**Small six-axis industrial arm**

**Who needs it**
- Machine builders who fit an arm inside their own cells to load, sort and assemble small parts.
- Their cells are tight, so a slim arm sells and loose cables cause stoppages.

**Work**
- Payload 5 kg, moved at up to 3 g: 150 N at the tool flange.
- Reach 706 mm, from the base's turning axis to the wrist centre.
- Load moments: 12 N m on roll, 12 on bend, 7 on twist.
- Speed: at least 300°/s on the first three axes, 400°/s on the wrist's three.
- Travel: base ±150°, roll ±170°, bend ±110°, twist ±320°.
- Repeatability ±0.03 mm.
- 20,000 running hours; wear parts may be renewed.

**Size and mass**
- Base within 260 × 260 mm, sockets included, mating plugs not.
- No moving link wider than 230 mm.
- At most 35 kg, for two people to lift.

**Fits to**
- Floor plate: four M10 bolts on a 160 mm square.
- Tools: ISO 9409-1-31.5-4-M5.
- Cabinet: 200 V, 1,000 W.
- Gripper services on the forearm: ten wires at 0.5 A, two 4 mm air lines.
- No cable or hose exposed between base and forearm.

**Safety and service**
- ISO 10218-1.
- Every axis holds when power fails, and its position is known at restart.
- If control of the base axis fails at full speed, the arm must stop without breaking a main part.
- Wear parts are renewed on site with hand tools, without soldering.
- Indoor use, with dust and light oil mist.

**Making**
- 1,500 a year.
- We machine castings and assemble robots. We cut no gears, and tooling must suit this volume.

---

**What the brief asks of each joint**

The worst static case is the arm stretched level with 5 kg centred 50 mm beyond the flange. The wrist's rated case is 150 N across the flange, 80 mm from the bend axis: 150 × 0.08 = 12 N m.

**1. Reach without overloading the shoulder**

The shoulder stands 88 mm ahead of the base axis. The lower arm is 310 mm long. The wrist centre lies 305 mm ahead of the elbow and 40 mm above it, so reach is 88 + 310 + √(305² + 40²) = 706 mm.

The alternative is a shoulder on the base axis with longer links. The payload alone would then add 5 × 9.81 × 0.088 = 4.3 N m to an estimated 80, against 82 available, so it loses.

**2. Six drives without cut gears**

All reducers are bought strain wave gears, for their lack of backlash. The motors are 200 V servos with 17-bit absolute encoders and brakes.

| Axis | Motor, ratio | Needed, N m | Rated / peak, N m |
|---|---|---|---|
| Swivel | 400 W, 80 | acceleration | 76 / 178 |
| Shoulder | 400 W, 100 | 80 (estimate) | 82 / 178 |
| Elbow | 200 W, 85.7 | 34 | 40 / 96 |
| Roll | 150 W, 80 | 12 | 16 / 30 |
| Bend | 100 W, 80 | 12 | 15 / 28 |
| Twist | 100 W, 50 | 7 | 11 / 18 |

- Elbow: 5 × 9.81 × 0.437 = 21 N m from a load centred 50 mm beyond the flange, plus 4.3 kg of forearm and wrist taken at 0.305 m, 13 N m.
- At 6,000 rpm the slowest axis could turn at 36,000 / 100 = 360°/s. I set it at 350.
- The swivel's crossed roller bearing takes 258 N m of tilt. The shoulder's peak puts 178 into it, and the weight on the forward offset about 20 more.

**3. Two motors inside a slim lower arm**

A shoulder motor in line with its reducer would end 66 + 8 + 138 = 212 mm from the middle. With 104 mm on the other side, the arm would be 316 mm wide. Instead, the shoulder and elbow motors lie crosswise in the lower arm, 64.3 mm apart, and drive 5M belts under the right cover. The width is 208 mm.

The elbow motor also sits 144 mm nearer the shoulder than it would at the elbow. That saves 1.4 × 9.81 × 0.144 = 2 N m.

Each end of the arm is a fork: reducer in the right cheek, hollow trunnion and ball bearing in the left. A single cheek would be simpler, but the harness needs the left side's 38 mm way through the joint.

**4. Turning the harness 340° inside the base**

A hollow swivel drive would need its motor offset and a belt. The motor fits upright under the reducer, so I drive directly and take the cables round the outside. They lie in a ring-shaped trough, open between radii 55 and 76 mm at the top, as a loose U that rolls in a nylon liner.

Behind the roll reducer, 386 mm of loose wires and hoses take up the roll. A guard tube, pressed into the forearm, leads them through the fast hollow shaft.

**5. A short wrist**

A 92 mm motor behind the flange can't fit in the 80 mm from bend axis to flange. Both wrist motors therefore lie crosswise in the forearm, with a belt on each side. The left belt turns a bought pair of lapped mitre gears, module 1 with 20 teeth, which drive the twist reducer. Bending then also turns the flange slightly, and the controller cancels this.

The wrist's two bearings stand 45 mm apart, so a 12 N m side moment loads each with 12 / 0.045 = 267 N.

**6. A base stop that fails on purpose**

Software stops the swivel at ±170°. Behind that, a cast dog meets a padded steel pin at ±170.5°. At full speed and reach the arm carries 136 J. The 16 mm pin bends about 15 mm under 9 kN: 9 × 15 = 135 J. If the motor still pushes at its peak, with 178 / 92 = 1.9 kN at the pin, that grows to 136 / (9 - 1.9) = 19 mm. The pin's top then sinks from 34 mm above its seat to √(34² - 19²) = 28, and the dog reaches down to 26. A rigid stop would pass a far higher force into the castings. The pin is renewed afterwards.

**7. Links that are housings as well**

The six links are A356 sand castings, mostly with walls of 4 to 5 mm. Iron would weigh 2.7 times as much, and the shoulder has only 2 N m to spare. Sand cores form the undercut trough and motor rooms, which a plain two-part die could not release.

The lower arm's covers are cast too, because the right one stiffens the elbow's cheek. The elbow and forearm covers carry no load and are PC-ABS.

**Making**

- Link castings: cored, milled and painted. Both seats of the shoulder, elbow and lower-arm joints are bored in one set-up, held to 0.02 mm in turret and elbow housing and 0.04 in the lower arm.
- Caps, carriers and trunnions: turned aluminium; the closest seats are ground.
- Pulleys: turned 7075, with the belt grooves milled.
- Shafts: C45, hardened under the lip seals and ground.
- Motor plates and lids: laser-cut. Slots in the motor plates tension the belts.
- Elbow cover, forearm covers and liner: moulded, with draft and even walls.
- Bought: motors, reducers, mitre gears, bearings, belts, seals and connectors. Motors and reducers are made to order, as they are shorter than stock units.

**Assembly and service**

1. Fit the stop pin, liner, swivel motor and reducer into the base from above.
2. Lay the harness loop in the trough and close the connector plate.
3. Tie the harness to the hanging turret, then screw the turret down through its rear opening.
4. Fit the lower arm, then the elbow housing: reducer, trunnion, input cap, motor, belt.
5. Screw on the forearm from behind, then add the roll belt and motor.
6. Fit the wrist, its gears set by shims, then both motors and belts.
7. Grease, set the zeros with a 4 mm gauge pin, close the covers and run in.

Belts are reached under screwed covers. The user wires part at a plug that passes the guard tube, so a new roll belt needs no soldering.

**Check against the brief**

Two changes called for below, a safe limit to the travel of shoulder and elbow and a warning under the right cover, aren't in the model that follows. It can't be released before they are in and the 3 g miss under Payload is settled.

- Payload: not shown when held still. With its centre within 50 mm of the flange at full reach, the shoulder gives an estimated 80 of its 82 N m, so the links must be weighed, and lightened if they need more. 3 g is missed at full reach: 136 J at 376°/s means 6.3 kg m², so the swivel's peak gives 178 / 6.3 × 0.836 = 24 m/s², or 2.4 g. Lifting the payload's 5 kg at 3 g there adds 147 N, so even without the links' inertia the shoulder needs 80 + 147 × 0.748 = 190 N m and the elbow 34 + 147 × 0.437 = 98, against peaks of 178 and 96. That needs stronger drives on the first three axes, or the buyer's answer on where 3 g must hold. Both cases are to be tested too.
- Reach: met, 706 mm.
- Wrist moments: met, 12 / 12 / 7 against 16 / 15 / 11 N m rated.
- Speed: met by gearing, 350 to 400°/s against 300 and 450 to 720°/s against 400.
- Travel: the joints meet it, with ±170°, ±190°, ±125° and ±360° against ±150°, ±170°, ±110° and ±320°. The harness at both ends of swivel and roll is to be tested.
- Repeatability and 20,000 hours: to be tested.
- Base: met, 194 mm wide and about 230 deep over the sockets, of 260 each way.
- Link width: met, 208 mm of 230.
- Mass: met. The design figure is 27 kg; my link-by-link estimate is nearer 28, and the limit 35.
- Supply: 200 V met. The motors' ratings add up to 1,350 W, so 1,000 W holds only as an average: to be tested.
- Foot, wires and air lines: met, with four 12 mm holes on a 160 mm square, ten wires for 0.5 A and two 4 mm hoses.
- Tool flange: met, with boss, threads, pin hole and a Ø20 H7 recess. On a 20 mm circle the reducer's six M3 screws would break through the recess's wall, so the reducer is ordered with them on 14 mm. Their heads lie on the recess's floor and end 6 mm below the face. At 3.6 kN each, the screws hold 6 × 3,600 × 0.15 × 0.007 = 23 N m by friction, against a peak of 18.
- No exposed harness: met, as it runs inside the links and their joints.
- Holding without power: met while the belts are whole. The shoulder brake gives 1.27 × 100 = 127 N m against 80, the elbow's 55 against 34.
- Position kept: met by battery-backed encoders and a second cell plug.
- Base overrun: to be tested, with the motor still driving, as the dog must not ride over the bent pin.
- Service without soldering: met for belts. The harness is soldered to its sockets in the base, so the spare comes complete with them; that exchange is to be tested. So is renewing seals and reducers with hand tools: three wave generators are pressed on, so their spares must come as complete input units, with cap, bearings, shaft and all that is pressed on it.
- Dust and oil mist: to be tested.
- ISO 10218-1: missed, as the travel of shoulder and elbow has no safe limit. The rest is to be tested.
- 1,500 a year without gear cutting: process met, as all gears are bought. Whether the tooling suits this volume isn't shown until it is costed.

**Weak spots**

- At the turret's tie the harness flexes on an estimated 21 mm radius, where 26 is usual. The turret's bracket has to move to open the bend, or a renewal interval has to be proved. The harness needs a cycle test and stays a wearing part.
- A broken belt separates a joint from its brake, and the shoulder or elbow then falls. All belts go into the risk assessment and need a renewal interval well inside their life, which is to be tested; nobody may work under the arm unless it is propped.
- Only the swivel has a hard stop. Shoulder and elbow need one too, or a safety-rated axis limit in the cabinet. For a stop, the energy at full speed, the part that absorbs it and its place in the joint have to be worked out; for a limit, whether the buyer's cabinet and these encoders allow it.
- With the forearm rolled more than 10°, the controller keeps the elbow above -63°.
- The arm must not run at speed with the right cover off. A warning printed on the casting under it, not in the model yet, must allow no more than 250 mm/s, in manual mode, until its ten screws are back.
- In the wrist nose only 0.8 mm of metal stands between the screw holes and the reducer's bore. Whether the bore stays within H7 there has to be measured on a first piece.

design.py (build123d, millimetres) builds the pieces and their assembly, and ends with product, the parts list, where each made piece names the folder of its shop programs. Its other words: bodies: what moves as one, the first standing still; joins: how the copies of a body hold; joints: a tree, each at 0 in the pose drawn; couples: gears, screws, belts and cables; order: each copy with the way it comes from, and how far; show: about six seconds of the product at work; stands: false if it is held, hung or bolted down; mounted: what a wall, door or bench holds; yearly: how many are made in a year; spec: the ratings, loads, sizes and flows of such a product; drives: what moves each axis; tools: tool points with their payload; harnesses: wires and cables with their ends, holds and runs, cut to length; tolerances: datums, sizes and fits that matter, by piece. Part 1 of 5:

FILE: design.py
"""Six-axis industrial arm, 5 kg payload and 706 mm reach. It faces -x; its left side is -y."""

import math
from functools import cache
from typing import NamedTuple

from build123d import *


# ---------------------------------------------------------------- axes
SHOULDER_X, SHOULDER_Z = -88, 330
ARM_LENGTH, ELBOW_OFFSET, FOREARM_LENGTH, FLANGE_REACH = 310, 40, 305, 80
LEAN, PITCH, ROLL, BEND = 25, 5, 10, 90

# ---------------------------------------------------------------- general
X, Y, Z = Vector(1, 0, 0), Vector(0, 1, 0), Vector(0, 0, 1)
DRAFT = 1.2
SLOPE = math.tan(math.radians(DRAFT))
WALL, HEAVY_WALL = 4, 5
LEAD = 0.5  # lead-in chamfer of bores and spigots
BREAK = 0.3  # all cut edges that a hand meets are broken so far; round the faced seats of the castings this is not drawn
PLAY = 0.03  # a pilot is this much under its bore
SNUG = 0.005  # and a register that centres the bare gear set of axis 5, this much
GRIP = 0.005  # a journal is this much over its bearing's bore, as k5
TIGHT = 0.02  # a pressed seat is this much over its hub's bore
THREAD_PITCH = {3: 0.5, 4: 0.7, 5: 0.8, 6: 1, 8: 1.25, 10: 1.5, 12: 1}
CLEARANCE = {3: 3.4, 4: 4.5, 5: 5.5, 6: 6.6, 8: 9}
O_RING_GROOVE, O_RING_ROOM = 0.8, 1.5  # depth and width for a cord of 1
DOWEL = {3: 8, 4: 10}  # diameter and length; half of it is pressed into the link
DOWEL_SLOT = 0.6  # a dowel's radial float in reducers 2 to 5
ZERO_PIN = 4  # the gauge pin that sets an axis to zero, in a pair of holes or notches across the joint

# ---------------------------------------------------------------- base
FOOT, FOOT_HIGH, FOOT_CORNER, BOLT_SQUARE, BOLT_HOLE = 194, 15, 20, 160, 12
FOOT_RELIEF, FOOT_PAD = 4, 48  # the foot stands on four corner pads
ANCHOR_SEAT, ANCHOR_SUNK = 20, 2.4  # so deep that one 118 degree point breaks the mouths of seat and hole
PEDESTAL_R, PEDESTAL_TOP_R, PEDESTAL_HIGH, NECK_R, NECK_FROM, BASE_HIGH = 92, 89, 140, 81, 172, 197
BOX_BACK, BOX_HALF, BOX_HIGH = 106, 61, 168
TROUGH_FLOOR, COLUMN_R, COLUMN_TOP, COLUMN_BORE = 107, 55, 170, 84  # cable trough round the drive's column
GUSSETS, GUSSET_THICK, CABLE_WINDOW = (35, 72, 110, 150, 258, 312), 7, 68  # ribs from the column to the wall, and the angle that the floor is open over
LIP_R, LIP_HIGH, LIP_GAP = 78, 4, 0.75  # the base's lip stands up inside the turret's skirt, as a labyrinth
# Swivel stop: the turret's dog meets a padded pin, the weakest link. At full speed and reach (136 J) the pin bends by 15 mm under about 9 kN, and is renewed
STOP_R, STOP_SEAT, STOP_PIN, STOP_SUNK, STOP_TOP, STOP_BLADE, STOP_ANGLE = 92, 170, 16, 46, 204, 8, 170.5
STOP_PAD, STOP_NOTCH = (13, 6, 2), (6, 1)  # the notch, wide and deep, takes the set screw that holds and clocks the pin
LOOP_R, LOOP_FIXED, LOOP_MOVING = 65, 170, 90  # cable loop: its radius, and the angles of its two brackets
TROUGH_R = NECK_R - HEAVY_WALL
LINER_TOP, LINER_WALL, LINER_DRAFT, LINER_GAPS = 199, 1.2, 0.5, (0.5, 0.8)  # the loop rolls in a nylon liner, which stands off the column and the wall
SHELF_ANGLE, SHELF_DEPTH, SHELF_FROM, LINER_FLOOR_TO = 171, 12, 47, 20  # where the bend never comes, its floor steps up to a shelf for the upper leg

# ---------------------------------------------------------------- turret
SKIRT_FROM, SKIRT_TO, SKIRT_CROWN = BASE_HIGH + 1, 227, 240
DRUM_R, DRUM_HALF, THROAT_HALF = 61, 57, 50
PAD_FRONT, PAD_HALF, PAD_FROM, PAD_TO = -100, 35, 205, 240
DOG_FROM, DOG_LOW, DOG_ROOT = NECK_R + 2, 196, 3
HATCH_HIGH, HATCH_TILT, HATCH, HATCH_OPENING = 262, 30, (80, 76), 55
THROAT_FRONT = ((-58, SKIRT_TO - 6), (-100, 292))  # x and z of both ends of the neck's front
TURRET_FLOOR = 223
FLOOR_BACK, FLOOR_FRONT, FLOOR_RAMP = 56, -42, (-48, -72)  # on both sides of the cable way the floor runs on to the neck's front wall, and its underside rises to the skirt
CABLE_WAY_HALF, FLOOR_ROUND, NECK_COVE = PAD_HALF - 6, 12, 8

# ---------------------------------------------------------------- lower arm: z along it, x to its back
SHOULDER_R, ELBOW_R = 63, 52
ARM_FRONT = ((-43, 40), (-36, 280))
ARM_HALF, FORK_HALF, SHOULDER_GAP, ELBOW_GAP = 79, 60, DRUM_HALF + 1, 52
CHEEK_SEAT = 66  # reducers, motor plates and brackets sit at this distance from the middle
ARM_FLOOR = 64
RIM_SPOTS = ((0, SHOULDER_R, 67.5, 10), (ARM_LENGTH, ELBOW_R, 66, 7))  # low pads on the cheeks' rims: their joint, its radius, how far from the middle, diameter
ARM_MIDDLE = [(-22, 45, 3), (-27, 81, 12), (-52, 120, 6), (-26, 182, 12), (-22, 202.3, 16), (0, 203, 40), (68, 201.5, 4), (68, 45, 4)]
COVER_CREASE, COVER_FACE, COVER_BEVEL, COVER_WALL, COVER_SEAT = 92, 104, 17, WALL, 82
ARM_SCREWS = [(11, -57), (-53.5, 22.5), (-35.5, 131), (-32.5, 227), (-47.5, 306), (0, 357.5), (47.5, 306), (49.5, 222), (53, 131), (57, 11)]

# ---------------------------------------------------------------- elbow housing: x to the back, origin on axis 3
ELBOW_DRUM_R, ELBOW_DRUM_HALF = 51, ELBOW_GAP - 1
HOUSING_HALF, HOUSING_TOP, HOUSING_BOTTOM, HOUSING_BACK, HOUSING_FRONT, HOUSING_CORNER = 43, 89, -34, 52, -92, 13
HOUSING_BACK_TOP = 82
HOUSING_SCREWS = [(s * 35, z) for s in (1, -1) for z in (HOUSING_BOTTOM + 9, HOUSING_BACK_TOP - 9)]
ELBOW_COVER_STEPS = ((0, HOUSING_BACK_TOP, 16), (1.5, 64, 35))  # inset, top and depth of each step
ELBOW_COVER_SEAT, ELBOW_COVER_WALL = 3, 3
ELBOW_COVER_ROOT = ELBOW_COVER_WALL / 2  # radius of its inside corners
COLLAR_HALF, COLLAR_FROM, COLLAR_TO, COLLAR_R = 47, -80, -68, 45
VALVE_PADS, VALVE_PAD_TOP, HOUSING_SPOT = (-48, 12), HOUSING_TOP + 3, (-36, 66)

# ---------------------------------------------------------------- forearm: origin on axis 4 over axis 3
WRIST_X = -FOREARM_LENGTH
FOREARM_BACK, FOREARM_STEP, FOREARM_KNEE, FOREARM_HIGH = HOUSING_FRONT - 1, -105, -222, 46
FOREARM_HALF, FOREARM_BACK_HALF, CHEEK_R, POCKET_HALF, WRIST_GAP = 40, 51, 36, 32.5, 28.5
SHELL_CROWN, SHELL_WALL, SHELL_SEAT = ((-345, 53), (-215, 57.5), (-104, 53)), 2, 45
FOREARM_SCREWS = [(-337.6, 0), *[(x, s * z) for x, z in ((-295, 33.5), (-222, 42), (-155, 42), (-110, 36)) for s in (1, -1)]]
PORT_X, PORT_PLATE, PORT_SEAT = -128, (42, 72), FOREARM_HIGH + 1.5

# ---------------------------------------------------------------- wrist: origin at its centre, the flange toward -z
WRIST_R, WRIST_HALF, BLOCK, BLOCK_END, NOSE_R, NOSE_END = 35.5, 28, (65, 54), 40, 31.5, 73


# ---------------------------------------------------------------- drives
class Reducer(NamedTuple):
    """A strain wave unit. z = 0 under its flange; the input side is +z."""
    flange: float
    thick: float
    body: float
    output: float
    length: float  # from the flange's seat to the output face
    cup: float
    mouth: float
    screws: tuple  # count, thread, circle, first angle
    output_screws: tuple
    thread_depth: float
    dowel: tuple  # diameter, radius and angle of the pin that clocks the output
    hub: tuple  # both ends of the wave generator's hub, from the input face


class Plug(NamedTuple):
    """A motor's latching 2x3 power plug, rated 600 V: three phases, earth and the brake's pair."""
    family: str
    wide: float
    high: float
    deep: float  # in its socket


class Motor(NamedTuple):
    """A servo motor with brake and encoder. z = 0 on its flange; the shaft points to +z."""
    square: float
    length: float
    thick: float
    pilot: float
    circle: float
    screw: int
    shaft: float
    shoulder: float
    tip: float
    key: float
    end_screw: int
    plug: Plug


class Pulley(NamedTuple):
    pitch: float
    teeth: int

    @property
    def radius(self):
        """At the tips, under the belt's cord."""
        return self.pitch * self.teeth / math.tau - {3: 0.38, 5: 0.57}[self.pitch]


WAVE_FROM, WAVE_TO = -17, -3
SIZE_25 = Reducer(107, 8, 85, 62, 30, 62, 68, (8, 5, 96, 0), (8, 8, 42, 22.5), 12, (4, 27, 0), (WAVE_FROM, WAVE_TO))
SWIVEL_25 = SIZE_25._replace(flange=110, thick=34, body=110, length=6, screws=(12, 4, 102, 15))  # its crossed roller bearing is the large one, for 258 N m of tilt
SWIVEL_RACE = 85
SIZE_20 = Reducer(82, 8, 70, 50, 28, 50, 64, (12, 3, 76, 15), (8, 6, 32, 22.5), 10, (4, 21, 0), (WAVE_FROM, WAVE_TO))
SIZE_17 = Reducer(80, 16, 64, 25, 36.5, 43, 20, (6, 4, 54, 30), (8, 3, 74, 22.5), 8, (3, 36, 0), ())  # hollow hat type: the flange is its output, z = 0 on its face
TWIST_17 = Reducer(60, 5, 49, 36, 18, 43, 44, (6, 3, 54, 0), (6, 3, 14, 30), 7, (3, 14.5, 180), (-5.7, 2))  # flat cup, with a crossed roller bearing behind it
BEND_17 = Reducer(60, 5, 48, 27, 9, 43, 44, (8, 3, 54, 22.5), (12, 3, 22, 15), 2, (3, 27, 0), (-11.5, -3.3))  # the same flat cup as a bare gear set; its boss is 2 thick, and the dowel clocks its spline
MINI_FIT = Plug("Mini-Fit", 13.8, 9.6, 9)  # Molex Mini-Fit Jr. 5557, pitch 4.2
MICRO_FIT = Plug("Micro-Fit", 9.9, 6.9, 6)  # Molex Micro-Fit 3.0 43025; it passes the guard tube
PLUG_PLAY, PLUG_WALL, MOTOR_SOCKET_LONG, SIGNAL_SOCKET = 0.1, 1, 11, (12.6, 9.5)  # the motors' sockets
MOTOR_400 = Motor(60, 138, 7, 50, 70, 5, 14, 6, 29.2, 5, 4, MINI_FIT)
MOTOR_200 = MOTOR_400._replace(length=120)
MOTOR_100 = Motor(40, 92, 5, 30, 46, 3, 8, 2, 9.4, 2, 3, MICRO_FIT)
MOTOR_150 = MOTOR_100._replace(length=104, plug=MINI_FIT)
INPUT_PULLEY, SHOULDER_PULLEY, ELBOW_PULLEY = Pulley(5, 30), Pulley(5, 24), Pulley(5, 28)
SMALL_PULLEY, ROLL_PULLEY, TWIST_PULLEY = Pulley(3, 25), Pulley(3, 40), Pulley(3, 40)
GROOVE = {3: (2, 1.3, 0.3), 5: (3.2, 2.2, 0.5)}  # HTD groove: diameter of its round, depth, radius of the tips
KEY_DEPTH, KEY_LONG = {2: 1.2, 5: 3}, {2: 6, 5: 12}  # DIN 6885: depth in the shaft, and length
ARM_MOTOR_X, SHOULDER_MOTOR_Z, ELBOW_MOTOR_Z = 14, 101.4, 165.7  # for belts of 340 and 435
ROLL_MOTOR_X, ROLL_MOTOR_DROP = -24, 45.2  # for a belt of 189
BEND_SPAN, TWIST_SPAN = 82.5, 127.5  # for belts of 240 and 375
ARM_PLATE, SMALL_PLATE, SHEET, THIN_SHEET = 5, 3, 1.5, 1
GASKET, GASKET_SET = 0.5, 0.4  # free, and under its plate
ARM_PLATE_SLOTS = [(-38, -16), (-38, 5), (25.5, 39)]
WRIST_PLATE_SLOTS = [(12, 30), (12, -30)]
ROLL_PLATE_SLOTS = [(32, 24.5), (32, -24.5)]
ADAPTER_SPIGOT, ADAPTER_HIGH = 10, 14
CAP_THICK, CAP_BEARING, CAP_HUB, INPUT_END = 4, 1.7, 8.7, 21.5  # from the reducer's input face
BELT_5M, BELT_3M = (9, 9.8), (6, 6.5)  # width of the belt, and between the rims
SMALL_PULLEY_HIGH, TWIST_LIFT = 7.7, 1.3  # the belt of axis 6 runs so much further out than that of axis 5, clear of its motor plate
SHOULDER_WEB, ELBOW_WEB, ROLL_WEB, BEND_WEB = 9, 7, 6, 10  # walls that the reducers are screwed to
OUTPUT_SPIGOT = (20, 6)  # centres reducers 2 and 3 in their webs: diameter and length
BEARING_FLANGES = {"F6800": (21, 1), "F6902": (30.5, 1.5)}  # of the bearings that hold the wave generators of axes 2, 3 and 5 against thrust both ways
DRUM_SEAL = (SIZE_25.body, 100, 9)  # closes the grease room round reducer 2
TRUNNION_SPIGOT, TRUNNION_FLANGE, TRUNNION_LONG, TRUNNION_SCREWS = 70, 85, 8, (4, 4, 77.5, 45)
ROLL_SEAT = FOREARM_BACK - 1.5
WRIST_SEAT, CARRIER_END, GEAR_BACK, OUTER_BEARING = 34, 42, 20, 33.7  # from the wrist's centre
CROSS_FLANGE, CROSS_SCREWS = 58, (6, 3, 52, 30)
MITRE_MODULE, MITRE_TEETH, MITRE_FACE, MITRE_BORE, MITRE_HUB = 1, 20, 5, 6, 16
GEAR_SHIM, FORK_SHIM = 0.5, 1  # nominal; they are picked in steps of 0.05, for 0.05 to 0.1 of backlash and a wrist without end play
TWIST_SEAT, BEND_SEAT, BEND_BEARING, BEND_SPIGOT, SPLINE_END = 49, 31.5, 17.5, 15, 26
TOOL_BOSS, TOOL_CIRCLE, TOOL_RECESS, TOOL_BORE = 40, 31.5, 20, 6  # the heads of reducer 6's screws lie in the recess, and the bore leads to its grease outlet
BRACKET_STEP, BRACKET_TIE, BRACKET_SCREWS = 12, 18, [(0, 4.5), (0, -4.5)]


# ================================================================ sketch and feature helpers
ON = (Align.CENTER, Align.CENTER, Align.MIN)
UNDER = (Align.CENTER, Align.CENTER, Align.MAX)
RIGHT, LEFT, BACK, FRONT, DOWN = Rot(-90, 0, 0), Rot(90, 0, 0), Rot(0, 90, 0), Rot(0, -90, 0), Rot(180, 0, 0)  # where a piece's z points


def polar(r, angle):
    return r * math.cos(math.radians(angle)), r * math.sin(math.radians(angle))


def circle_of(count, diameter, first=0):
    return [polar(diameter / 2, first + 360 * k / count) for k in range(count)]


def corners(a, b):
    return [(u * a, v * b) for u in (1, -1) for v in (1, -1)]


def spots(frame, points, z=0):
    """A place at each (x, y) of a frame, at height z."""
    return [frame * Pos(x, y, z) for x, y in points]


def rounded_polygon(points, plane=Plane.XY):
    """A face through (x, y) corners; a third number rounds that corner."""
    flat = [p[:2] for p in points]
    if sum(a[0] * b[1] - a[1] * b[0] for a, b in zip(flat, flat[1:] + flat[:1])) < 0:
        flat.reverse()
    with BuildSketch() as outline:
        Polygon(*flat, align=None)
        for x, y, radius in (p for p in points if len(p) == 3):
            fillet(outline.vertices().sort_by_distance((x, y, 0))[0], radius)
    return plane * outline.sketch.face()


def turned(profile):
    """A body of revolution about z, from (radius, z) corners."""
    with BuildPart() as body:
        revolve(rounded_polygon(profile, Plane.XZ), Axis.Z)
    return body.part


def cheek_boss(radius, high, stock=0, edge=0.5):
    """Faced at z = 0. Its edge is cast at 45 degrees, so that facing leaves it broken."""
    return turned([(0, -stock), (radius - edge - stock, -stock), (radius, edge), (radius, high), (0, high)])


def chamfered(profile, size=0.3):
    """The same anticlockwise profile with its square outer corners broken."""
    out = []
    for before, (r, z), after in zip(profile[-1:] + profile, profile, profile[1:] + profile[:1]):
        back, on = Vector(before) - Vector(r, z), Vector(after) - Vector(r, z)
        if r and abs(back.dot(on)) < 1e-6 and back.cross(on).Z < 0 and min(back.length, on.length) > 2.5 * size:
            out += [(r + size * way.X, z + size * way.Y) for way in (back.normalized(), on.normalized())]
        else:
            out.append((r, z))
    return out


def drafted(face, half, edge=0):
    """A face drawn out to both sides of the parting with draft, its two rims rounded."""
    way = face.normal_at()
    with BuildPart() as body:
        extrude(face, half, both=True, taper=DRAFT)
        if edge:
            rims = body.edges().group_by(Axis((0, 0, 0), way))
            fillet(rims[0] + rims[-1], edge)
    return body.part


def barrel(radius, half):
    """A drum about y, with draft from its middle."""
    return RIGHT * turned([(0, -half), (radius - half * SLOPE / 2, -half), (radius + half * SLOPE / 2, 0), (radius - half * SLOPE / 2, half), (0, half)])


def crowned(x, half, low, high, corner):
    """A rounded rectangle across x whose top and bottom fall away from y = 0 by the draft."""
    fall = half * SLOPE
    return rounded_polygon([(0, low), (half, low + fall, corner), (half, high - fall, corner), (0, high), (-half, high - fall, corner), (-half, low + fall, corner)], Plane.YZ.offset(x))


def spot_pad(d):
    """A low round pad on a casting's skin."""
    return turned([(0, -1), (d / 2 + 1, -1), (d / 2 - 0.5, 0.6), (0, 0.6)])


def notches(points, outline, width, length=30):
    """Slots from each point out through the nearest edge of an outline."""
    with BuildSketch() as slots:
        for x, y in points:
            out = outline.outer_wire().closest_points((x, y, 0))[0] - Vector(x, y)
            with Locations(Location((x, y), math.degrees(math.atan2(out.Y, out.X))) * Pos(length / 2, 0)):
                SlotCenterToCenter(length, width)
    return slots.sketch


class Holes(NamedTuple):
    """Like holes. Each place has its z out of the face."""
    name: str
    kind: str  # drill, tap, ream, mill (flat floor), bore (flat floor, H7, with a lead-in) or sink (a broken mouth)
    places: list
    d: float
    depth: float
    through: bool = False
    above: float = 0  # metal that stands over the mouth
    cored: float = 0  # the hole that the blank has
    island: float = 0  # what stays standing in its middle
    point: float = 140  # the drill's point angle
    in_line: bool = False  # bored from the far side, in one set-up with the seat opposite
    chip_room: float = 2.5  # pitches that a blind hole is drilled past the tap's tip

    @property
    def drill(self):
        return {"tap": round(self.d - THREAD_PITCH.get(self.d, 0) + 0.01, 1), "ream": self.d - 0.2}.get(self.kind, self.d)

    @property
    def drilled(self):
        """Depth of the drill's full diameter."""
        return self.depth + (0 if self.through else {"tap": self.chip_room * THREAD_PITCH.get(self.d, 0), "ream": 0.8}.get(self.kind, 0))


def cut_holes(table):
    """Takes the holes of a table out of the part that is being built."""
    for holes in table:
        r, core = holes.d / 2, holes.drill / 2
        lead = LEAD if holes.kind in ("bore", "ream") else 0
        profile = [(0, holes.above + 0.01), (r + lead, holes.above + 0.01), *([(r + lead, 0), (r, -lead)] if lead else []), (r, -holes.depth)]
        if holes.kind == "sink":
            profile = [(0, holes.depth), (r + 2 * BREAK, holes.depth), (r - BREAK / 4, -1.25 * holes.depth), (0, -1.25 * holes.depth)]
        elif holes.through or holes.kind in ("mill", "bore"):
            profile.append((0, -holes.depth))
        else:
            profile += [(core, -holes.depth), (core, -holes.drilled)] * (core < r) + [(0, -holes.drilled - core / math.tan(math.radians(holes.point / 2)))]
        tool = turned([(max(x, holes.island / 2), z) for x, z in profile])
        add([place * tool for place in holes.places], mode=Mode.SUBTRACT)


def pattern(screws):
    count, _, circle, first = screws
    return circle_of(count, circle, first)


def dowel_place(unit, face):
    return face * Pos(*polar(*unit.dowel[1:]))


def dowel_hole(d, place):
    return Holes("dowel hole", "ream", [place], d, DOWEL[d] / 2)


def sink(name, places, d, point=90):
    return Holes(f"mouths of the {name}", "sink", places, d, BREAK / math.tan(math.radians(point / 2)), point=point)


def zero_notch(place, length):
    return Holes("zero notch", "mill", [place], ZERO_PIN, length, cored=1)


# ================================================================ skin: the outer body of each link and cover
@cache
def base_skin():
    with BuildPart() as skin:
        add(turned([(0, 5), (PEDESTAL_R + 2.2, 5), (PEDESTAL_R + 2.2, FOOT_HIGH - 0.1), (PEDESTAL_R - 0.1, FOOT_HIGH + 2, 6), (PEDESTAL_TOP_R, PEDESTAL_HIGH + 4, 40),
                    (NECK_R + 0.3, NECK_FROM - 6, 30), (NECK_R - 0.4, BASE_HIGH + LIP_HIGH), (0, BASE_HIGH + LIP_HIGH)]))
        # rear box, blended into the pedestal
        fall = BOX_HIGH * SLOPE
        extrude(rounded_polygon([(-BOX_HALF - fall, FOOT_RELIEF), (BOX_HALF + fall, FOOT_RELIEF), (BOX_HALF, BOX_HIGH, 4), (-BOX_HALF, BOX_HIGH, 4)], Plane.YZ.offset(BOX_BACK)), -70)
        fillet([e for e in skin.edges(Select.NEW) if e.center().Z > FOOT_RELIEF + 2], 5)
        with BuildPart() as foot:
            with BuildSketch(Plane.XY.offset(FOOT_RELIEF)) as plan:
                RectangleRounded(FOOT, FOOT, FOOT_CORNER)
            extrude(amount=FOOT_HIGH - FOOT_RELIEF, taper=2)
            extrude(plan.sketch, -FOOT_RELIEF, taper=2)
            fillet(foot.edges().group_by(Axis.Z)[-1], 2)
        # boss of the stop pin
        with BuildSketch(Plane.XY.offset(BOX_HIGH - 2)):
            with Locations((BOX_BACK - 20.5, 0)):
                RectangleRounded(40, STOP_PIN + 20, 6)
        extrude(amount=STOP_SEAT - BOX_HIGH + 2, taper=2)
        # datum lugs on the front edge
        with BuildSketch(Plane.XY.offset(FOOT_RELIEF)):
            with Locations((-FOOT / 2 + 2, 58), (-FOOT / 2 + 2, -58)):
                RectangleRounded(10, 18, 2)
        extrude(amount=8, taper=2)
        # relief between the corner pads
        span = FOOT / 2 - FOOT_PAD
        for plane in (Plane.XZ, Plane.YZ):
            extrude(rounded_polygon([(-span, 0), (span, 0), (span - 5, FOOT_RELIEF), (5 - span, FOOT_RELIEF)], plane), FOOT, both=True, mode=Mode.SUBTRACT)
    return skin.part


HATCH_FACE = Pos(0, 0, HATCH_HIGH) * Rot(0, HATCH_TILT, 0)
SHOULDER = Pos(SHOULDER_X, 0, SHOULDER_Z)


def throat(inset):
    """The turret's neck, which leans forward from the skirt to the drum."""
    rise = math.tan(math.radians(HATCH_TILT))
    back = HATCH_HIGH + 2.5 - 2 * inset
    (x0, z0), (x1, z1) = THROAT_FRONT
    side = [(x0 + inset, z0), (56 - 2 * inset, z0), (56 - 2 * inset, back - (56 - 2 * inset) * rise), (-70, back + 70 * rise), (x1 + inset, z1)]
    with BuildPart() as neck:
        add(drafted(rounded_polygon(side, Plane.XZ), THROAT_HALF - inset))
        rims = neck.edges().group_by(Axis.Y)
        fillet([e for e in rims[0] + rims[-1] if e.length > 60 and e.center().Z > SKIRT_TO], 9 - inset)
    return neck.part


@cache
def turret_skin():
    with BuildPart() as skin:
        add(turned([(0, SKIRT_FROM), (NECK_R, SKIRT_FROM), (NECK_R, SKIRT_TO, 5), (40, SKIRT_CROWN), (0, SKIRT_CROWN + 2)]))
        add(throat(0))
        add(SHOULDER * barrel(DRUM_R, DRUM_HALF))
        # front pad for the shipping bracket
        add(drafted(rounded_polygon([(PAD_FRONT, PAD_FROM, 9), (-45, PAD_FROM, 9), (-45, 264, 9), (-78, 264, 9), (PAD_FRONT, PAD_TO, 16)], Plane.XZ), PAD_HALF, 7.5))
        # the stop dog under it; each flank lies flat on the pin's pad at the stop angle
        lean, pad = math.radians(180 - STOP_ANGLE), STOP_BLADE / 2 + STOP_PAD[2]
        sections = []
        for r in (NECK_R - 3, -PAD_FRONT):
            flank, root = r * math.tan(lean) - pad / math.cos(lean), PAD_FROM + 0.5
            side = [(flank, DOG_LOW - 1), (flank, root, DOG_ROOT), (flank + DOG_ROOT + 1, root + 0.3), (flank + DOG_ROOT + 9, PAD_FROM + 8)]
            sections.append(rounded_polygon(side + [(-y, *rest) for y, *rest in reversed(side)], Plane.YZ.offset(-r)))
        dog = loft(sections, ruled=True, mode=Mode.PRIVATE)
        add(dog & drafted(rounded_polygon([(PAD_FRONT + 0.5, DOG_LOW, 2), (-70, DOG_LOW), (-70, PAD_FROM + 9), (PAD_FRONT + 0.5, PAD_FROM + 9)], Plane.XZ), 24))
    return skin.part


def arm_outline(inset=0):
    """Side view of the lower arm: straight back, waisted front."""
    lean = math.degrees(math.asin((SHOULDER_R - ELBOW_R) / ARM_LENGTH))
    low, high = polar(SHOULDER_R - inset, lean), polar(ELBOW_R - inset, lean)
    (x0, z0), (x1, z1) = ARM_FRONT
    with BuildSketch() as outline:
        Circle(SHOULDER_R - inset)
        with Locations((0, ARM_LENGTH)):
            Circle(ELBOW_R - inset)
        Polygon((0, 0), low, (high[0], ARM_LENGTH + high[1]), (x1 + inset, ARM_LENGTH), (x1 + inset, z1 + 20), (x0 + inset, z0 - 30), align=None)
        fillet(outline.vertices().sort_by_distance((x0 + inset, z0, 0))[0], 100 + inset)
        fillet(outline.vertices().sort_by_distance((x1 + inset, z1, 0))[0], 40 + inset)
    return outline.sketch.face()


@cache
def arm_skin():
    with BuildPart() as forks:  # the air between the cheeks, round the middle that holds the motors
        for flare, keep, blend in ((80 * SLOPE, Keep.TOP, 4), (-80 * SLOPE, Keep.BOTTOM, 7)):
            slab = extrude(rounded_polygon([(-80, FORK_HALF - flare), (-80, flare - FORK_HALF), (80, -FORK_HALF - flare), (80, FORK_HALF + flare)]), 400, both=True, mode=Mode.PRIVATE)
            under = extrude(rounded_polygon([(-80, -80), (80, -80), (80, ARM_FLOOR + flare), (-80, ARM_FLOOR - flare)], Plane.XZ), ARM_HALF, both=True, mode=Mode.PRIVATE)
            with BuildPart() as half:
                add(slab)
                extrude(rounded_polygon(ARM_MIDDLE, Plane.XZ), ARM_HALF, both=True, mode=Mode.SUBTRACT)
                fillet([e for e in half.edges() if abs(e.center().Y) > 50 and abs(e.center().X) < 75 and 0 < e.center().Z < 300], blend)
                add(slab & under)
                split(bisect_by=Plane.YZ, keep=keep)
        for z, radius, gap in ((0, SHOULDER_R - 2, SHOULDER_GAP), (ARM_LENGTH, ELBOW_R - 0.5, ELBOW_GAP)):
            add([place * cheek_boss(radius, 15) for place in (Pos(0, gap, z) * RIGHT, Pos(0, -gap, z) * LEFT)], mode=Mode.SUBTRACT)
    with BuildPart() as skin:
        extrude(Plane.XZ * arm_outline(), ARM_HALF, both=True)
        add(forks.part, mode=Mode.SUBTRACT)
        # lug for the shipping bracket, on the left cheek
        with BuildPart() as lug:
            extrude(rounded_polygon([(-48, 18), (-75, 34, 6), (-44, 64), (-35, 56)], Plane.XZ.offset(55)), 25)
            extrude(rounded_polygon([(-30, -61.5), (-80, -62.6), (-80, -73.9), (-30, -75)]), 80, mode=Mode.INTERSECT)
            fillet([e for e in lug.edges() if e.bounding_box().size.Y < 2], 1.5)
        # rib in the root of the right cheek, behind the screws of the upper motor plate
        rib = rounded_polygon([(FORK_HALF - 5, 199), (FORK_HALF - 5, 211, 4), (FORK_HALF + 4, 211), (FORK_HALF + 4, 199)], Plane.YZ)
        extrude(rib, 47, taper=DRAFT)
        extrude(rib, -5, taper=25)
        add([Pos(0, s * y, z) * Rot(0, -10, 0) * Pos(-r, 0, 0) * FRONT * spot_pad(d) for z, r, y, d in RIM_SPOTS for s in (1, -1)])
    return skin.part


def arm_cover_body(wall):
    """The left cover's outside, or with a wall its room; z = 0 on the rim."""
    crease, top = COVER_CREASE - ARM_HALF - wall / 2, COVER_FACE - ARM_HALF - wall
    with BuildPart() as body:
        extrude(arm_outline(wall), crease, taper=2)
        extrude(body.faces().sort_by(Axis.Z)[-1], top - crease, taper=math.degrees(math.atan2(COVER_BEVEL, COVER_FACE - COVER_CREASE)))
        fillet([e for e in body.edges() if e.bounding_box().size.Z < 0.01 and e.center().Z > 1], 9 - wall)
        if wall:
            extrude(notches(ARM_SCREWS, arm_outline(), 9 + 2 * wall), top + 1, taper=-2, mode=Mode.SUBTRACT)
        else:
            extrude(Pos(0, 0, COVER_SEAT - ARM_HALF) * notches(ARM_SCREWS, arm_outline(), 9.5), top, taper=-2, mode=Mode.SUBTRACT)
    return body.part


@cache
def elbow_skin():
    low, high = ELBOW_OFFSET - COLLAR_HALF, HOUSING_TOP
    with BuildPart() as skin:
        loft([crowned(COLLAR_FROM, COLLAR_HALF - 3, low + 3, high - 3, 11), crowned(COLLAR_FROM + 3, COLLAR_HALF, low, high, 14), crowned(COLLAR_TO, COLLAR_HALF, low, high, 14),
              crowned(COLLAR_TO + 12, HOUSING_HALF, low, HOUSING_TOP, HOUSING_CORNER), crowned(24, HOUSING_HALF, HOUSING_BOTTOM, HOUSING_TOP, HOUSING_CORNER),
              crowned(HOUSING_BACK, HOUSING_HALF, HOUSING_BOTTOM, HOUSING_BACK_TOP, HOUSING_CORNER)], ruled=True)
        add(Pos(HOUSING_FRONT, 0, ELBOW_OFFSET) * BACK * turned([(0, 0), (COLLAR_R, 0), (COLLAR_R + 0.5, 16), (0, 16)]))
        add(barrel(ELBOW_DRUM_R, ELBOW_DRUM_HALF))
        fillet([e for e in skin.edges(Select.NEW).filter_by(GeomType.CIRCLE) if math.isclose(abs(e.center().Y), HOUSING_HALF)], 4)
        # two pads on top, for the user's valves
        for x in VALVE_PADS:
            with BuildSketch(Plane.XY.offset(VALVE_PAD_TOP)):
                with Locations((x, 0)):
                    add(rounded_polygon([(10, 0), (9, 42, 6), (-9, 42, 6), (-10, 0), (-9, -42, 6), (9, -42, 6)]))
            extrude(amount=HOUSING_TOP - HOUSING_CORNER - VALVE_PAD_TOP)
        add(left(HOUSING_HALF) * Pos(*HOUSING_SPOT) * spot_pad(5))
    return skin.part


def elbow_cover_outline(inset, top):
    return Pos(0, (top + HOUSING_BOTTOM) / 2) * rounded_polygon([(x * (HOUSING_HALF - inset), y * ((top - HOUSING_BOTTOM) / 2 - inset - 0.5), HOUSING_CORNER - inset) for x, y in ((1, 1), (-1, 1), (-1, -1), (1, -1))])


def elbow_cover_body(wall):
    """The rear cover's outside, or with a wall its room; z = 0 on the rim."""
    outline = elbow_cover_outline(0, HOUSING_BACK_TOP)
    with BuildPart() as body:
        for inset, top, depth in ELBOW_COVER_STEPS:
            with BuildPart() as step:
                extrude(elbow_cover_outline(inset + wall, top), depth - wall, taper=3)
                fillet(step.edges().group_by(Axis.Z)[-1], 9 - wall)
        fillet([e for e in body.edges(Select.NEW) if e.center().Z > 1], ELBOW_COVER_ROOT + wall)
        if wall:
            extrude(notches(HOUSING_SCREWS, outline, 10), 40, taper=-1.5, mode=Mode.SUBTRACT)
            fillet([e for e in body.edges(Select.NEW) if e.center().Z > 1], ELBOW_COVER_ROOT)
        else:
            extrude(Pos(0, 0, ELBOW_COVER_SEAT) * notches(HOUSING_SCREWS, outline, 6.6), 36, taper=-1.5, mode=Mode.SUBTRACT)
    return body.part


def forearm_outline(inset=0, back=FOREARM_BACK, corner=0):
    """Side view of the forearm: level to the knee, then tapering to the round cheek."""
    run, high = FOREARM_KNEE - WRIST_X, FOREARM_HIGH - inset
    touch = math.degrees(math.atan2(high, run) + math.acos((CHEEK_R - inset) / math.hypot(run, high)))
    x, z = polar(CHEEK_R - inset, touch)
    with BuildSketch() as outline:
        with BuildLine():
            Polyline((WRIST_X + x, -z), (FOREARM_KNEE, -high), (back - inset, -high), (back - inset, high), (FOREARM_KNEE, high), (WRIST_X + x, z))
            ThreePointArc((WRIST_X + x, z), (WRIST_X - CHEEK_R + inset, 0), (WRIST_X + x, -z))
        make_face()
        fillet([v for v in outline.vertices() if abs(v.X - FOREARM_KNEE) < 1], 200 - inset)
        if corner:
            fillet(outline.vertices().group_by(Axis.X)[-1], corner - inset)
    return outline.sketch.face()


def forearm_middle(inset):
    """Side view of the part between the cheeks: a round nose over the front motor, clear of the wrist's swing."""
    step, nose, high = FOREARM_KNEE - 2 + inset, FOREARM_KNEE - 33 + inset, 31 - inset
    return rounded_polygon([(-60, -60), (-60, 60), (step + 2, 60), (step, high, 3), (nose + 1, high - 2, 24 - inset), (nose, 0), (nose + 1, 2 - high, 24 - inset), (step, -high, 3), (step + 2, -60)], Plane.XZ)


@cache
def forearm_skin():
    flare = 60 * SLOPE
    with BuildPart() as fork:
        extrude(rounded_polygon([(POCKET_HALF, 0), (POCKET_HALF + flare, 55), (-POCKET_HALF - flare, 55), (-POCKET_HALF, 0)], Plane.YZ.offset(-200)), -160)
        extrude(forearm_middle(0), FOREARM_HALF, both=True, mode=Mode.SUBTRACT)
        fillet([e for e in fork.edges() if abs(e.center().Y) > WRIST_GAP and e.center().X > WRIST_X + CHEEK_R], 2.5)
        mirror(about=Plane.XY)
        add([place * cheek_boss(CHEEK_R - 0.4, 10) for place in (Pos(WRIST_X, WRIST_GAP, 0) * RIGHT, Pos(WRIST_X, -WRIST_GAP, 0) * LEFT)], mode=Mode.SUBTRACT)
    with BuildPart() as skin:
        extrude(Plane.XZ * forearm_outline(), FOREARM_HALF, both=True)
        add(fork.part, mode=Mode.SUBTRACT)
        # the rear flange is as wide as the covers
        wide, high = FOREARM_BACK_HALF, FOREARM_HIGH
        extrude(rounded_polygon([(wide + 1, 0), (wide, high, 5), (-wide, high, 5), (-wide - 1, 0), (-wide, -high, 5), (wide, -high, 5)], Plane.YZ.offset(FOREARM_STEP)), FOREARM_BACK - FOREARM_STEP)
        with BuildSketch(Plane.XY.offset(PORT_SEAT)):
            with Locations((PORT_X, 0)):
                RectangleRounded(*PORT_PLATE, 4)
        extrude(amount=-3, taper=-15)
    return skin.part


def shell_body(wall):
    """The forearm cover's outside, or with a wall its room; z = 0 on the rim."""
    outline = forearm_outline(0, FOREARM_STEP - 1, 6)
    crown = [(x, y - FOREARM_HALF - wall) for x, y in SHELL_CROWN]
    with BuildPart() as body:
        extrude(forearm_outline(wall, FOREARM_STEP - 1, 6), 22, taper=2)
        with BuildSketch(Plane.XZ.offset(60)):
            with BuildLine():
                ThreePointArc(*crown)
                Polyline(crown[2], (crown[2][0], 30), (crown[0][0], 30), crown[0])
            make_face()
        extrude(amount=120, dir=Y, mode=Mode.SUBTRACT)
        fillet(body.faces().sort_by(Axis.Z)[-1].edges(), 5.2 - wall)
        if wall:
            extrude(notches(FOREARM_SCREWS, outline, 9.6), 22, taper=-1.5, mode=Mode.SUBTRACT)
        else:
            extrude(Pos(0, 0, SHELL_SEAT - FOREARM_HALF) * notches(FOREARM_SCREWS, outline, 6.6), 16, taper=-1.5, mode=Mode.SUBTRACT)
    return body.part


@cache
def wrist_skin():
    long, wide = BLOCK[0] / 2, BLOCK[1] / 2
    with BuildPart() as skin:
        Cylinder(WRIST_R, 2 * WRIST_HALF, rotation=(90, 0, 0))
        side = wide - long * SLOPE
        extrude(rounded_polygon([(0, wide), (-long, side, 3), (-long, -side, 3), (0, -wide), (long, -side, 3), (long, side, 3)]), -BLOCK_END)
        # pads for the grease plugs and a tool cable's clamp
        for face, y, z, size in ((WRIST_R + 2.5, 0, -3, (46, 14)), (WRIST_R, 10, -28, (16, 17)), (BLOCK[0] / 2 + 1, -12, -30, (8, 8))):
            with BuildSketch(Plane.YZ.offset(-face)):
                with Locations((y, z)):
                    RectangleRounded(*size, 3)
            extrude(amount=8, taper=-10)
        # the upper pad runs out into the block
        loft([rounded_polygon([(y, 0), (-y, 0), (-y, z, 3), (y, z, 3)], Plane.YZ.offset(-face)) for face, y, z in ((WRIST_R + 2.4, 22.8, -9.8), (long - 1, 23.9, -19))])
    return skin.part


# ================================================================ frames of the links as parked, and of the seats in each link
LOWER = SHOULDER * Rot(0, LEAN, 0)
ARM_TOP = Pos(0, 0, ARM_LENGTH)
ELBOW = LOWER * ARM_TOP * Rot(0, PITCH - LEAN, 0)
FORE = ELBOW * Pos(0, 0, ELBOW_OFFSET) * Rot(ROLL, 0, 0)
FORK = Pos(WRIST_X, 0, 0)
WRIST = FORE * FORK * Rot(0, 90 - BEND, 0)


def right(y):
    """A face that looks to +y. Its x is the link's x, its y the link's -z."""
    return Pos(0, y, 0) * RIGHT


def left(y):
    """A face that looks to -y, so far to the left. Its x and y are the link's x and z."""
    return Pos(0, -y, 0) * LEFT


def flipped(points):
    return [(x, -y) for x, y in points]


PANEL_SEAT = Pos(BOX_BACK, 0, 0) * Plane.YZ.location  # its x and y are the base's y and z
PANEL = PANEL_SEAT * Pos(0, 0, GASKET_SET)
PANEL_SCREWS = [(s * (BOX_HALF - 5.5), z) for s in (1, -1) for z in (24, 92, 160)]
BOTTOM, BOTTOM_PLATE, BOTTOM_SCREWS = Pos(0, 0, 6) * DOWN, 170, circle_of(6, 161, 30)
GREASE_Z, GALLERY = 164, 3
BASE_PLUG = Pos(-NECK_R, 0, GREASE_Z) * FRONT  # inlet of reducer 1: a drilled bridge leads across the trough to the motor adapter
SWIVEL_VENT = Pos(0, 0, TURRET_FLOOR)  # its outlet, under the turret cover
BASE_BRACKET = Rot(0, 0, LOOP_FIXED) * Pos(LOOP_R, 0, TROUGH_FLOOR - 8) * Rot(0, 0, 90) * DOWN
BASE_EARTH, TURRET_EARTH = (Rot(0, 0, angle) * Pos(r, 0, z) * Rot(0, 0, 90) * DOWN for angle, r, z in ((285, LOOP_R, TROUGH_FLOOR - 8), (108, 67, 221)))
BOX_TOP_HOLES = Pos(BOX_BACK - 12, -40, BOX_HIGH)
ANCHORS, LOCATING_HOLES, SMALL_LOCATING_HOLES = corners(BOLT_SQUARE / 2, BOLT_SQUARE / 2), [(-85, -60), (60, -85)], [(-66, 88), (-66, -88)]
SWIVEL_MOTOR = Pos(0, 0, COLUMN_TOP - ADAPTER_SPIGOT)
SWIVEL_UNIT = SWIVEL_MOTOR * Pos(0, 0, ADAPTER_HIGH + SWIVEL_25.thick) * DOWN
HATCH_SCREWS = corners(HATCH[0] / 2 - 13, HATCH[1] / 2 - 5.3)
TURRET_BRACKET = Rot(0, 0, LOOP_MOVING) * Pos(LOOP_R - 1, -14, 221) * Rot(0, 0, 90) * DOWN
STOP = Pos(STOP_R, 0, STOP_SEAT)
STOP_SCREW = STOP * Pos(STOP_PIN / 2 - STOP_NOTCH[1], 0, -STOP_SUNK / 2) * BACK  # its tip; it is reached behind the connector plate
LINER, LINER_SCREWS = Rot(0, 0, SHELF_ANGLE) * Pos(0, 0, LINER_TOP) * DOWN, [polar(LOOP_R, angle) for angle in (79, -79)]
LINER_DEPTH = LINER_TOP - TROUGH_FLOOR
DRUM_PLUG = SHOULDER * Pos(0, 41, DRUM_R - 2.5)  # inlet of reducer 2; the outlet is in its input cap
ZERO_HOLE = Pos(*polar(46.5, 300))  # through the left cheek into the drum, with the lower arm upright and the forearm level
SHOULDER_MOTOR = Pos(ARM_MOTOR_X, 0, SHOULDER_MOTOR_Z) * right(CHEEK_SEAT)
ELBOW_MOTOR = Pos(ARM_MOTOR_X, 0, ELBOW_MOTOR_Z) * right(CHEEK_SEAT)
PLATE_SEAT = (-30.5, 53, 46.5, 214)  # milled field under both motor plates: x and z of two corners
ARM_BRACKETS = [left(CHEEK_SEAT) * Pos(-4, z) * Rot(0, 0, 90) for z in (54, 218)]
LUG_HOLES = spots(left(74), [(-63, 35), (-53, 46)])
ARM_EARTH = left(CHEEK_SEAT) * Pos(26, 222) * Rot(0, 0, -90)
ROLL_UNIT = Pos(ROLL_SEAT, 0, 0) * BACK
ROLL_AXIS = Pos(0, 0, ELBOW_OFFSET)
ROLL_MOTOR = Pos(ROLL_MOTOR_X, 0, ELBOW_OFFSET - ROLL_MOTOR_DROP) * FRONT
HOUSING_END = Pos(HOUSING_BACK, 0, 0) * Plane.YZ.location
ELBOW_BRACKET = HOUSING_END * Pos(0, HOUSING_BACK_TOP - 9) * Rot(0, 0, -90)
ELBOW_EARTH = HOUSING_END * Pos(HOUSING_HALF - 12, 52, -12) * Rot(0, 0, -90)
ROLL_PLUGS = [ROLL_AXIS * Rot(angle, 0, 0) * Pos(-71, 0, 32) * left(COLLAR_HALF - 1) for angle in (0, 180)]  # inlet of reducer 4
ROLL_GALLERY, ROLL_GALLERY_ANGLE, ROLL_O_RINGS = -67.5, 222, (60, 62)  # where the galleries meet the reducer, between a ring on its rear face and one round its pilot
VALVE_SCREWS = spots(Pos(0, 0, VALVE_PAD_TOP), [(x, y) for x in VALVE_PADS for y in (36, -36)])
COLLAR_SCREW = Pos(COLLAR_FROM + 1, -36, 80) * FRONT
BEND_MOTOR = FORK * Pos(BEND_SPAN, 0, 0) * right(FOREARM_HALF)
TWIST_MOTOR = FORK * Pos(TWIST_SPAN, 0, 0) * left(FOREARM_HALF)
PORT, PORT_SCREWS, PORT_OPENING = Pos(PORT_X, 0, PORT_SEAT), [*corners(12, 31), (17, 0), (-17, 0)], (25, 54)
TIE_MOUNTS = [Pos(-213, y, FOREARM_HIGH - 0.5) for y in (19, -19)]
FOREARM_EARTH = Pos(-140, 0, -34) * left(FOREARM_HALF) * Rot(0, 0, 60)
TWIST_UNIT = Pos(0, 0, -TWIST_SEAT)
WRIST_PLUGS = [Pos(-x, y, z) * FRONT for x, y, z in ((WRIST_R + 2, 14, -3), (WRIST_R + 2, 1, -3), (WRIST_R - 1, 10, -30.5))]  # inlets: reducer 5, mitre gears, reducer 6
GEAR_VENT = Pos(WRIST_R, 0, 0) * BACK


def support_bore(half):
    """Seat of the 6810 and its wave washer in a drum's left end."""
    return [Holes("support bearing shoulder", "mill", [left(half)], 59, 14, cored=55), Holes("support bearing seat", "bore", [left(half)], 65, 9, cored=59),
            Holes("zero hole", "ream", [left(half) * ZERO_HOLE], ZERO_PIN, 5)]

def output_seat(unit, half, web, cored):
    """Room for a reducer in a drum's right end, its pilot, and the screw holes in the web."""
    face, screw = CHEEK_SEAT - unit.length, unit.output_screws[1]
    return [Holes("reducer room", "mill", [right(half)], unit.body + 2, half - face - 2.5, cored=cored),
            Holes("output seat", "mill", [right(face + 2.5)], unit.output + 1, 2.5, cored=cored),
            Holes("output pilot", "bore", [right(face)], OUTPUT_SPIGOT[0], web + 0.1, True, cored=cored, in_line=True),
            Holes("output screw seat", "mill", [left(web - face)], unit.output_screws[2] + 2 * screw - 1, 0, above=3, cored=cored),
            Holes("output screws", "drill", spots(right(face), pattern(unit.output_screws)), CLEARANCE[screw], web + 0.1, True),
            Holes("dowel hole", "ream", [dowel_place(unit, right(face))], unit.dowel[0], *((DOWEL[unit.dowel[0]] / 2,) if web > 8 else (web + 2, True)))]


def bracket_seat(places, across, depth):
    return [Holes("bracket seat", "mill", places, across, 0, above=3),
            Holes("bracket screws", "tap", [s for p in places for s in spots(p, BRACKET_SCREWS)], 3, depth, depth > 6)]


# ================================================================ castings
def base_room():
    """Motor room, cable trough and connector box: one core."""
    under, rim = TROUGH_FLOOR - GUSSET_THICK, PEDESTAL_TOP_R - HEAVY_WALL
    with BuildPart() as room:
        with BuildSketch(Plane.YZ.offset(BOX_BACK - 9)):
            with Locations((0, BOX_HIGH / 2 + 5)):
                RectangleRounded(2 * (BOX_HALF - WALL), BOX_HIGH - 20, 4)
        extrude(amount=-55)
        with BuildSketch(Plane.YZ.offset(BOX_BACK + 1)):
            with Locations((0, BOX_HIGH / 2 + 6)):
                RectangleRounded(2 * BOX_HALF - 22, BOX_HIGH - 30, 6)
        extrude(amount=-12)
        with BuildSketch(Plane.XY.offset(under)):
            Circle(rim + WALL)
            split(bisect_by=Plane.YZ.offset(NECK_R), keep=Keep.BOTTOM)
        extrude(amount=BOX_HIGH - under, mode=Mode.SUBTRACT)
        add(turned([(0, -1), (76, -1), (76, 14), (PEDESTAL_R - HEAVY_WALL, 14, 3), (rim + 0.5, under, 3), (COLUMN_R - HEAVY_WALL, under, 3), (COLUMN_R - HEAVY_WALL, COLUMN_TOP - 26, 3),
                    (COLUMN_BORE / 2 - 2, COLUMN_TOP - 14), (COLUMN_BORE / 2 - 2, COLUMN_TOP + 2), (COLUMN_R, COLUMN_TOP + 2), (COLUMN_R, TROUGH_FLOOR, 3), (rim, TROUGH_FLOOR, 3),
                    (rim, PEDESTAL_HIGH + 3, 20), (TROUGH_R, NECK_FROM - 7, 20), (TROUGH_R, BASE_HIGH + LIP_HIGH + 1), (0, BASE_HIGH + LIP_HIGH + 1)]))
        with Locations((TROUGH_R + 0.5, 0, under)):  # the trough's wall is flat toward the connector box
            Box(NECK_R - TROUGH_R - 0.5, 72, BOX_HIGH - under, align=(Align.MIN, Align.CENTER, Align.MIN), mode=Mode.SUBTRACT)
        # cable window in the trough's floor, and the boss of the bracket beside it
        revolve(Rot(0, 0, LOOP_FIXED + 5) * rounded_polygon([(COLUMN_R + 0.5, under - 6), (rim - 4, under - 6), (rim - 4, TROUGH_FLOOR + 6), (COLUMN_R + 0.5, TROUGH_FLOOR + 6)], Plane.XZ), Axis.Z, CABLE_WINDOW)
        with Locations(BASE_BRACKET * Pos(0, 0, 1.5)):
            Box(9, 18, 6, align=UNDER, mode=Mode.SUBTRACT)
        # bosses for the earth screw, and under the holes in the box's top
        with Locations(BASE_EARTH * Pos(0, 0, 1.5)):
            Cylinder(5, 6, align=UNDER, mode=Mode.SUBTRACT)
        with Locations(BOX_TOP_HOLES):
            Box(9, 21, 10.5, align=UNDER, mode=Mode.SUBTRACT)
        # gussets, the bridge for the grease, and the stop pin's socket
        gusset = rounded_polygon([(44, COLUMN_TOP - 16), (44, under - 14, 8), (PEDESTAL_R - 4, under - 44), (PEDESTAL_R - 4, under + 3), (COLUMN_R - 2, under + 3), (COLUMN_R - 2, COLUMN_TOP - 16)], Plane.XZ)
        for angle in GUSSETS:
            extrude(Rot(0, 0, angle) * gusset, GUSSET_THICK / 2, both=True, mode=Mode.SUBTRACT)
        with BuildSketch(Plane(BASE_PLUG).offset(2)):
            with Locations((-1.5, 0)):
                RectangleRounded(12, 12, 4)
        extrude(amount=COLUMN_R - NECK_R - 5, mode=Mode.SUBTRACT)
        with Locations(BASE_PLUG):
            Cylinder(6.5, 12.5, align=UNDER, mode=Mode.SUBTRACT)
        with BuildSketch(Plane.YZ.offset(NECK_R - 1)):
            with Locations((0, STOP_SEAT - STOP_SUNK / 2 - 2)):
                RectangleRounded(STOP_PIN + 18, STOP_SUNK + 4, 5)
        extrude(amount=BOX_BACK - NECK_R + 3, mode=Mode.SUBTRACT)
    return room.part


BASE_HOLES = [
    Holes("labyrinth step", "mill", [Pos(0, 0, BASE_HIGH + LIP_HIGH)], 2 * LIP_R + 24, LIP_HIGH, island=2 * LIP_R),
    zero_notch(Pos(0, NECK_R + 0.7, BASE_HIGH), 6),
    Holes("column top", "mill", [Pos(0, 0, COLUMN_TOP)], 2 * COLUMN_R + 4, 0, above=3, cored=COLUMN_BORE - 6),
    Holes("adapter pilot", "bore", [Pos(0, 0, COLUMN_TOP)], COLUMN_BORE, 17, True, cored=COLUMN_BORE - 4),
    Holes("reducer screws", "tap", spots(Pos(0, 0, COLUMN_TOP), pattern(SWIVEL_25.screws)), 4, 13.2),
    Holes("stop pin socket", "bore", [STOP], STOP_PIN, STOP_SUNK),
    Holes("stop pin's set screw", "tap", [STOP_SCREW * Pos(0, 0, BOX_BACK - STOP_SCREW.position.X)], 4, BOX_BACK - STOP_SCREW.position.X, True),
    Holes("liner screws", "tap", spots(LINER, LINER_SCREWS, LINER_DEPTH + GUSSET_THICK), 3, GUSSET_THICK + 0.1, True),
    Holes("drain", "drill", [LINER * Pos(-LOOP_R, 0, LINER_DEPTH + GUSSET_THICK)], 8, GUSSET_THICK + 0.1, True),  # also clears the liner's sprue mark
    Holes("box top holes", "tap", spots(BOX_TOP_HOLES, [(0, 6), (0, -6)]), 4, 6),
    Holes("anchor spot faces", "mill", spots(Pos(0, 0, FOOT_HIGH), ANCHORS), ANCHOR_SEAT, ANCHOR_SUNK, above=0.5),
    Holes("bottom plate recess", "mill", [BOTTOM], BOTTOM_PLATE + 1, 0, above=6, cored=150),
    Holes("bottom plate screws", "tap", spots(BOTTOM, BOTTOM_SCREWS), 4, 8.5, True),
    Holes("anchor holes", "drill", spots(DOWN, ANCHORS), BOLT_HOLE, FOOT_HIGH, True),
    Holes("large locating holes", "ream", spots(DOWN, flipped(LOCATING_HOLES)), 12, FOOT_HIGH + 0.1, True),
    Holes("small locating holes", "ream", spots(DOWN, SMALL_LOCATING_HOLES), 6, FOOT_HIGH + 0.1, True),
    *[sink(name, spots(Pos(0, 0, FOOT_HIGH), points, -sunk), d, 118)  # only a long drill reaches them beside the pedestal
      for name, points, d, sunk in (("anchor seats", ANCHORS, ANCHOR_SEAT, 0), ("anchor holes", ANCHORS, BOLT_HOLE, ANCHOR_SUNK),
                                    ("large locating holes", LOCATING_HOLES, 12, 0), ("small locating holes", SMALL_LOCATING_HOLES, 6, 0))],
    Holes("connector plate screws", "tap", spots(PANEL_SEAT, PANEL_SCREWS), 4, 6, chip_room=1.5),
    Holes("plug seat", "mill", [BASE_PLUG], 14, 0, above=5),
    Holes("grease port", "tap", [BASE_PLUG], 8, 7),
    Holes("grease gallery", "drill", [BASE_PLUG], GALLERY + 1, NECK_R - COLUMN_BORE / 2 + 0.5, True),
    *bracket_seat([BASE_BRACKET], 21, 8.5),
    Holes("earth seat", "mill", [BASE_EARTH], 21, 0, above=3),
    Holes("earth screw", "tap", [BASE_EARTH], 4, 8.5, True),
]


def make_base():
    with BuildPart() as base:
        add(base_skin())
        add(base_room(), mode=Mode.SUBTRACT)
        cut_holes(BASE_HOLES)
    return base.part


def drum_room(radius, half, unit, web, hole):
    """The core of a joint's drum, along y: support bore, hollow, web and reducer room, each with its stock."""
    face = CHEEK_SEAT - unit.length
    hollow = [(0, -half - 1), (27.5, -half - 1), (27.5, 13 - half), (radius, 13 - half, 3), (radius, face - web - 2, 3), (hole, face - web - 2)]
    pocket = [(hole, face + 4.5), (unit.body / 2 - 1, face + 4.5), (unit.body / 2 - 1, half + 1), (0, half + 1)]
    return [RIGHT * turned(profile) for profile in ([hollow + pocket] if hole else [hollow, pocket])]


SWIVEL_OUTPUT = SWIVEL_UNIT.position.Z + SWIVEL_25.length
SWIVEL_FACE = Pos(0, 0, SWIVEL_OUTPUT) * DOWN


def neck_room():
    """The arm's whole moment passes from the neck's walls into the floor, so they meet in a cove."""
    (x0, z0), (x1, z1) = THROAT_FRONT
    low, high = [(x0 + HEAVY_WALL + (z - z0) * (x1 - x0) / (z1 - z0), z) for z in (TURRET_FLOOR + 1.5, SHOULDER_Z)]
    side = rounded_polygon([(*low, FLOOR_ROUND), (NECK_R, low[1]), (NECK_R, high[1]), high], Plane.XZ)
    return throat(HEAVY_WALL) & drafted(side, THROAT_HALF - HEAVY_WALL, NECK_COVE)


def turret_room():
    under, (ramp_from, ramp_to) = SWIVEL_OUTPUT + 1, FLOOR_RAMP
    with BuildPart() as floor:
        extrude(rounded_polygon([(FLOOR_BACK, under), (FLOOR_BACK, SKIRT_CROWN), (ramp_to, SKIRT_CROWN), (ramp_to, SKIRT_TO), (ramp_from, under, FLOOR_ROUND)], Plane.XZ), THROAT_HALF, both=True)
        window = [(FLOOR_FRONT, -CABLE_WAY_HALF, FLOOR_ROUND), (FLOOR_FRONT, CABLE_WAY_HALF, FLOOR_ROUND), (-NECK_R, CABLE_WAY_HALF), (-NECK_R, -CABLE_WAY_HALF)]
        extrude(rounded_polygon(window), SKIRT_CROWN, mode=Mode.SUBTRACT)
    with BuildPart() as room:
        add(turned([(0, SKIRT_FROM - 1), (NECK_R - HEAVY_WALL, SKIRT_FROM - 1), (NECK_R - HEAVY_WALL, SKIRT_TO - 4, 3), (40, SKIRT_CROWN - 6), (0, SKIRT_CROWN - 6)]))
        add(floor.part, mode=Mode.SUBTRACT)  # between the neck's walls, with its hub
        with Locations((0, 0, SWIVEL_OUTPUT - 4.5)):
            Cylinder(SIZE_25.output / 2 + 6, 8, align=ON, mode=Mode.SUBTRACT)
        with Locations(TURRET_BRACKET * Pos(0, 0, 1.5)):
            Box(9, 18, 14, align=UNDER, mode=Mode.SUBTRACT)
        with Locations(TURRET_EARTH * Pos(0, 0, 1.5)):
            Cylinder(5, 10, align=UNDER, mode=Mode.SUBTRACT)
        add(neck_room())
        with Locations(SHOULDER * right(CHEEK_SEAT - SIZE_25.length - SHOULDER_WEB - 2)):  # the web parts the neck from the grease room
            Cylinder(DRUM_R - HEAVY_WALL - 4, DRUM_HALF, align=ON, mode=Mode.SUBTRACT)
        add([SHOULDER * core for core in drum_room(DRUM_R - HEAVY_WALL, DRUM_HALF, SIZE_25, SHOULDER_WEB, 0)])
        # cable way behind the front pad
        back = FLOOR_FRONT - FLOOR_ROUND
        extrude(rounded_polygon([(back, 214), (-75, 214, 3), (-86, 226, 8), (-86, 242, 8), (-70, 262), (back, 262)], Plane.XZ), CABLE_WAY_HALF, both=True)
        with BuildSketch(Plane.XY.offset(TURRET_FLOOR + 8)):
            RectangleRounded(HATCH_OPENING, HATCH_OPENING, 12)
        extrude(amount=55)
    return room.part
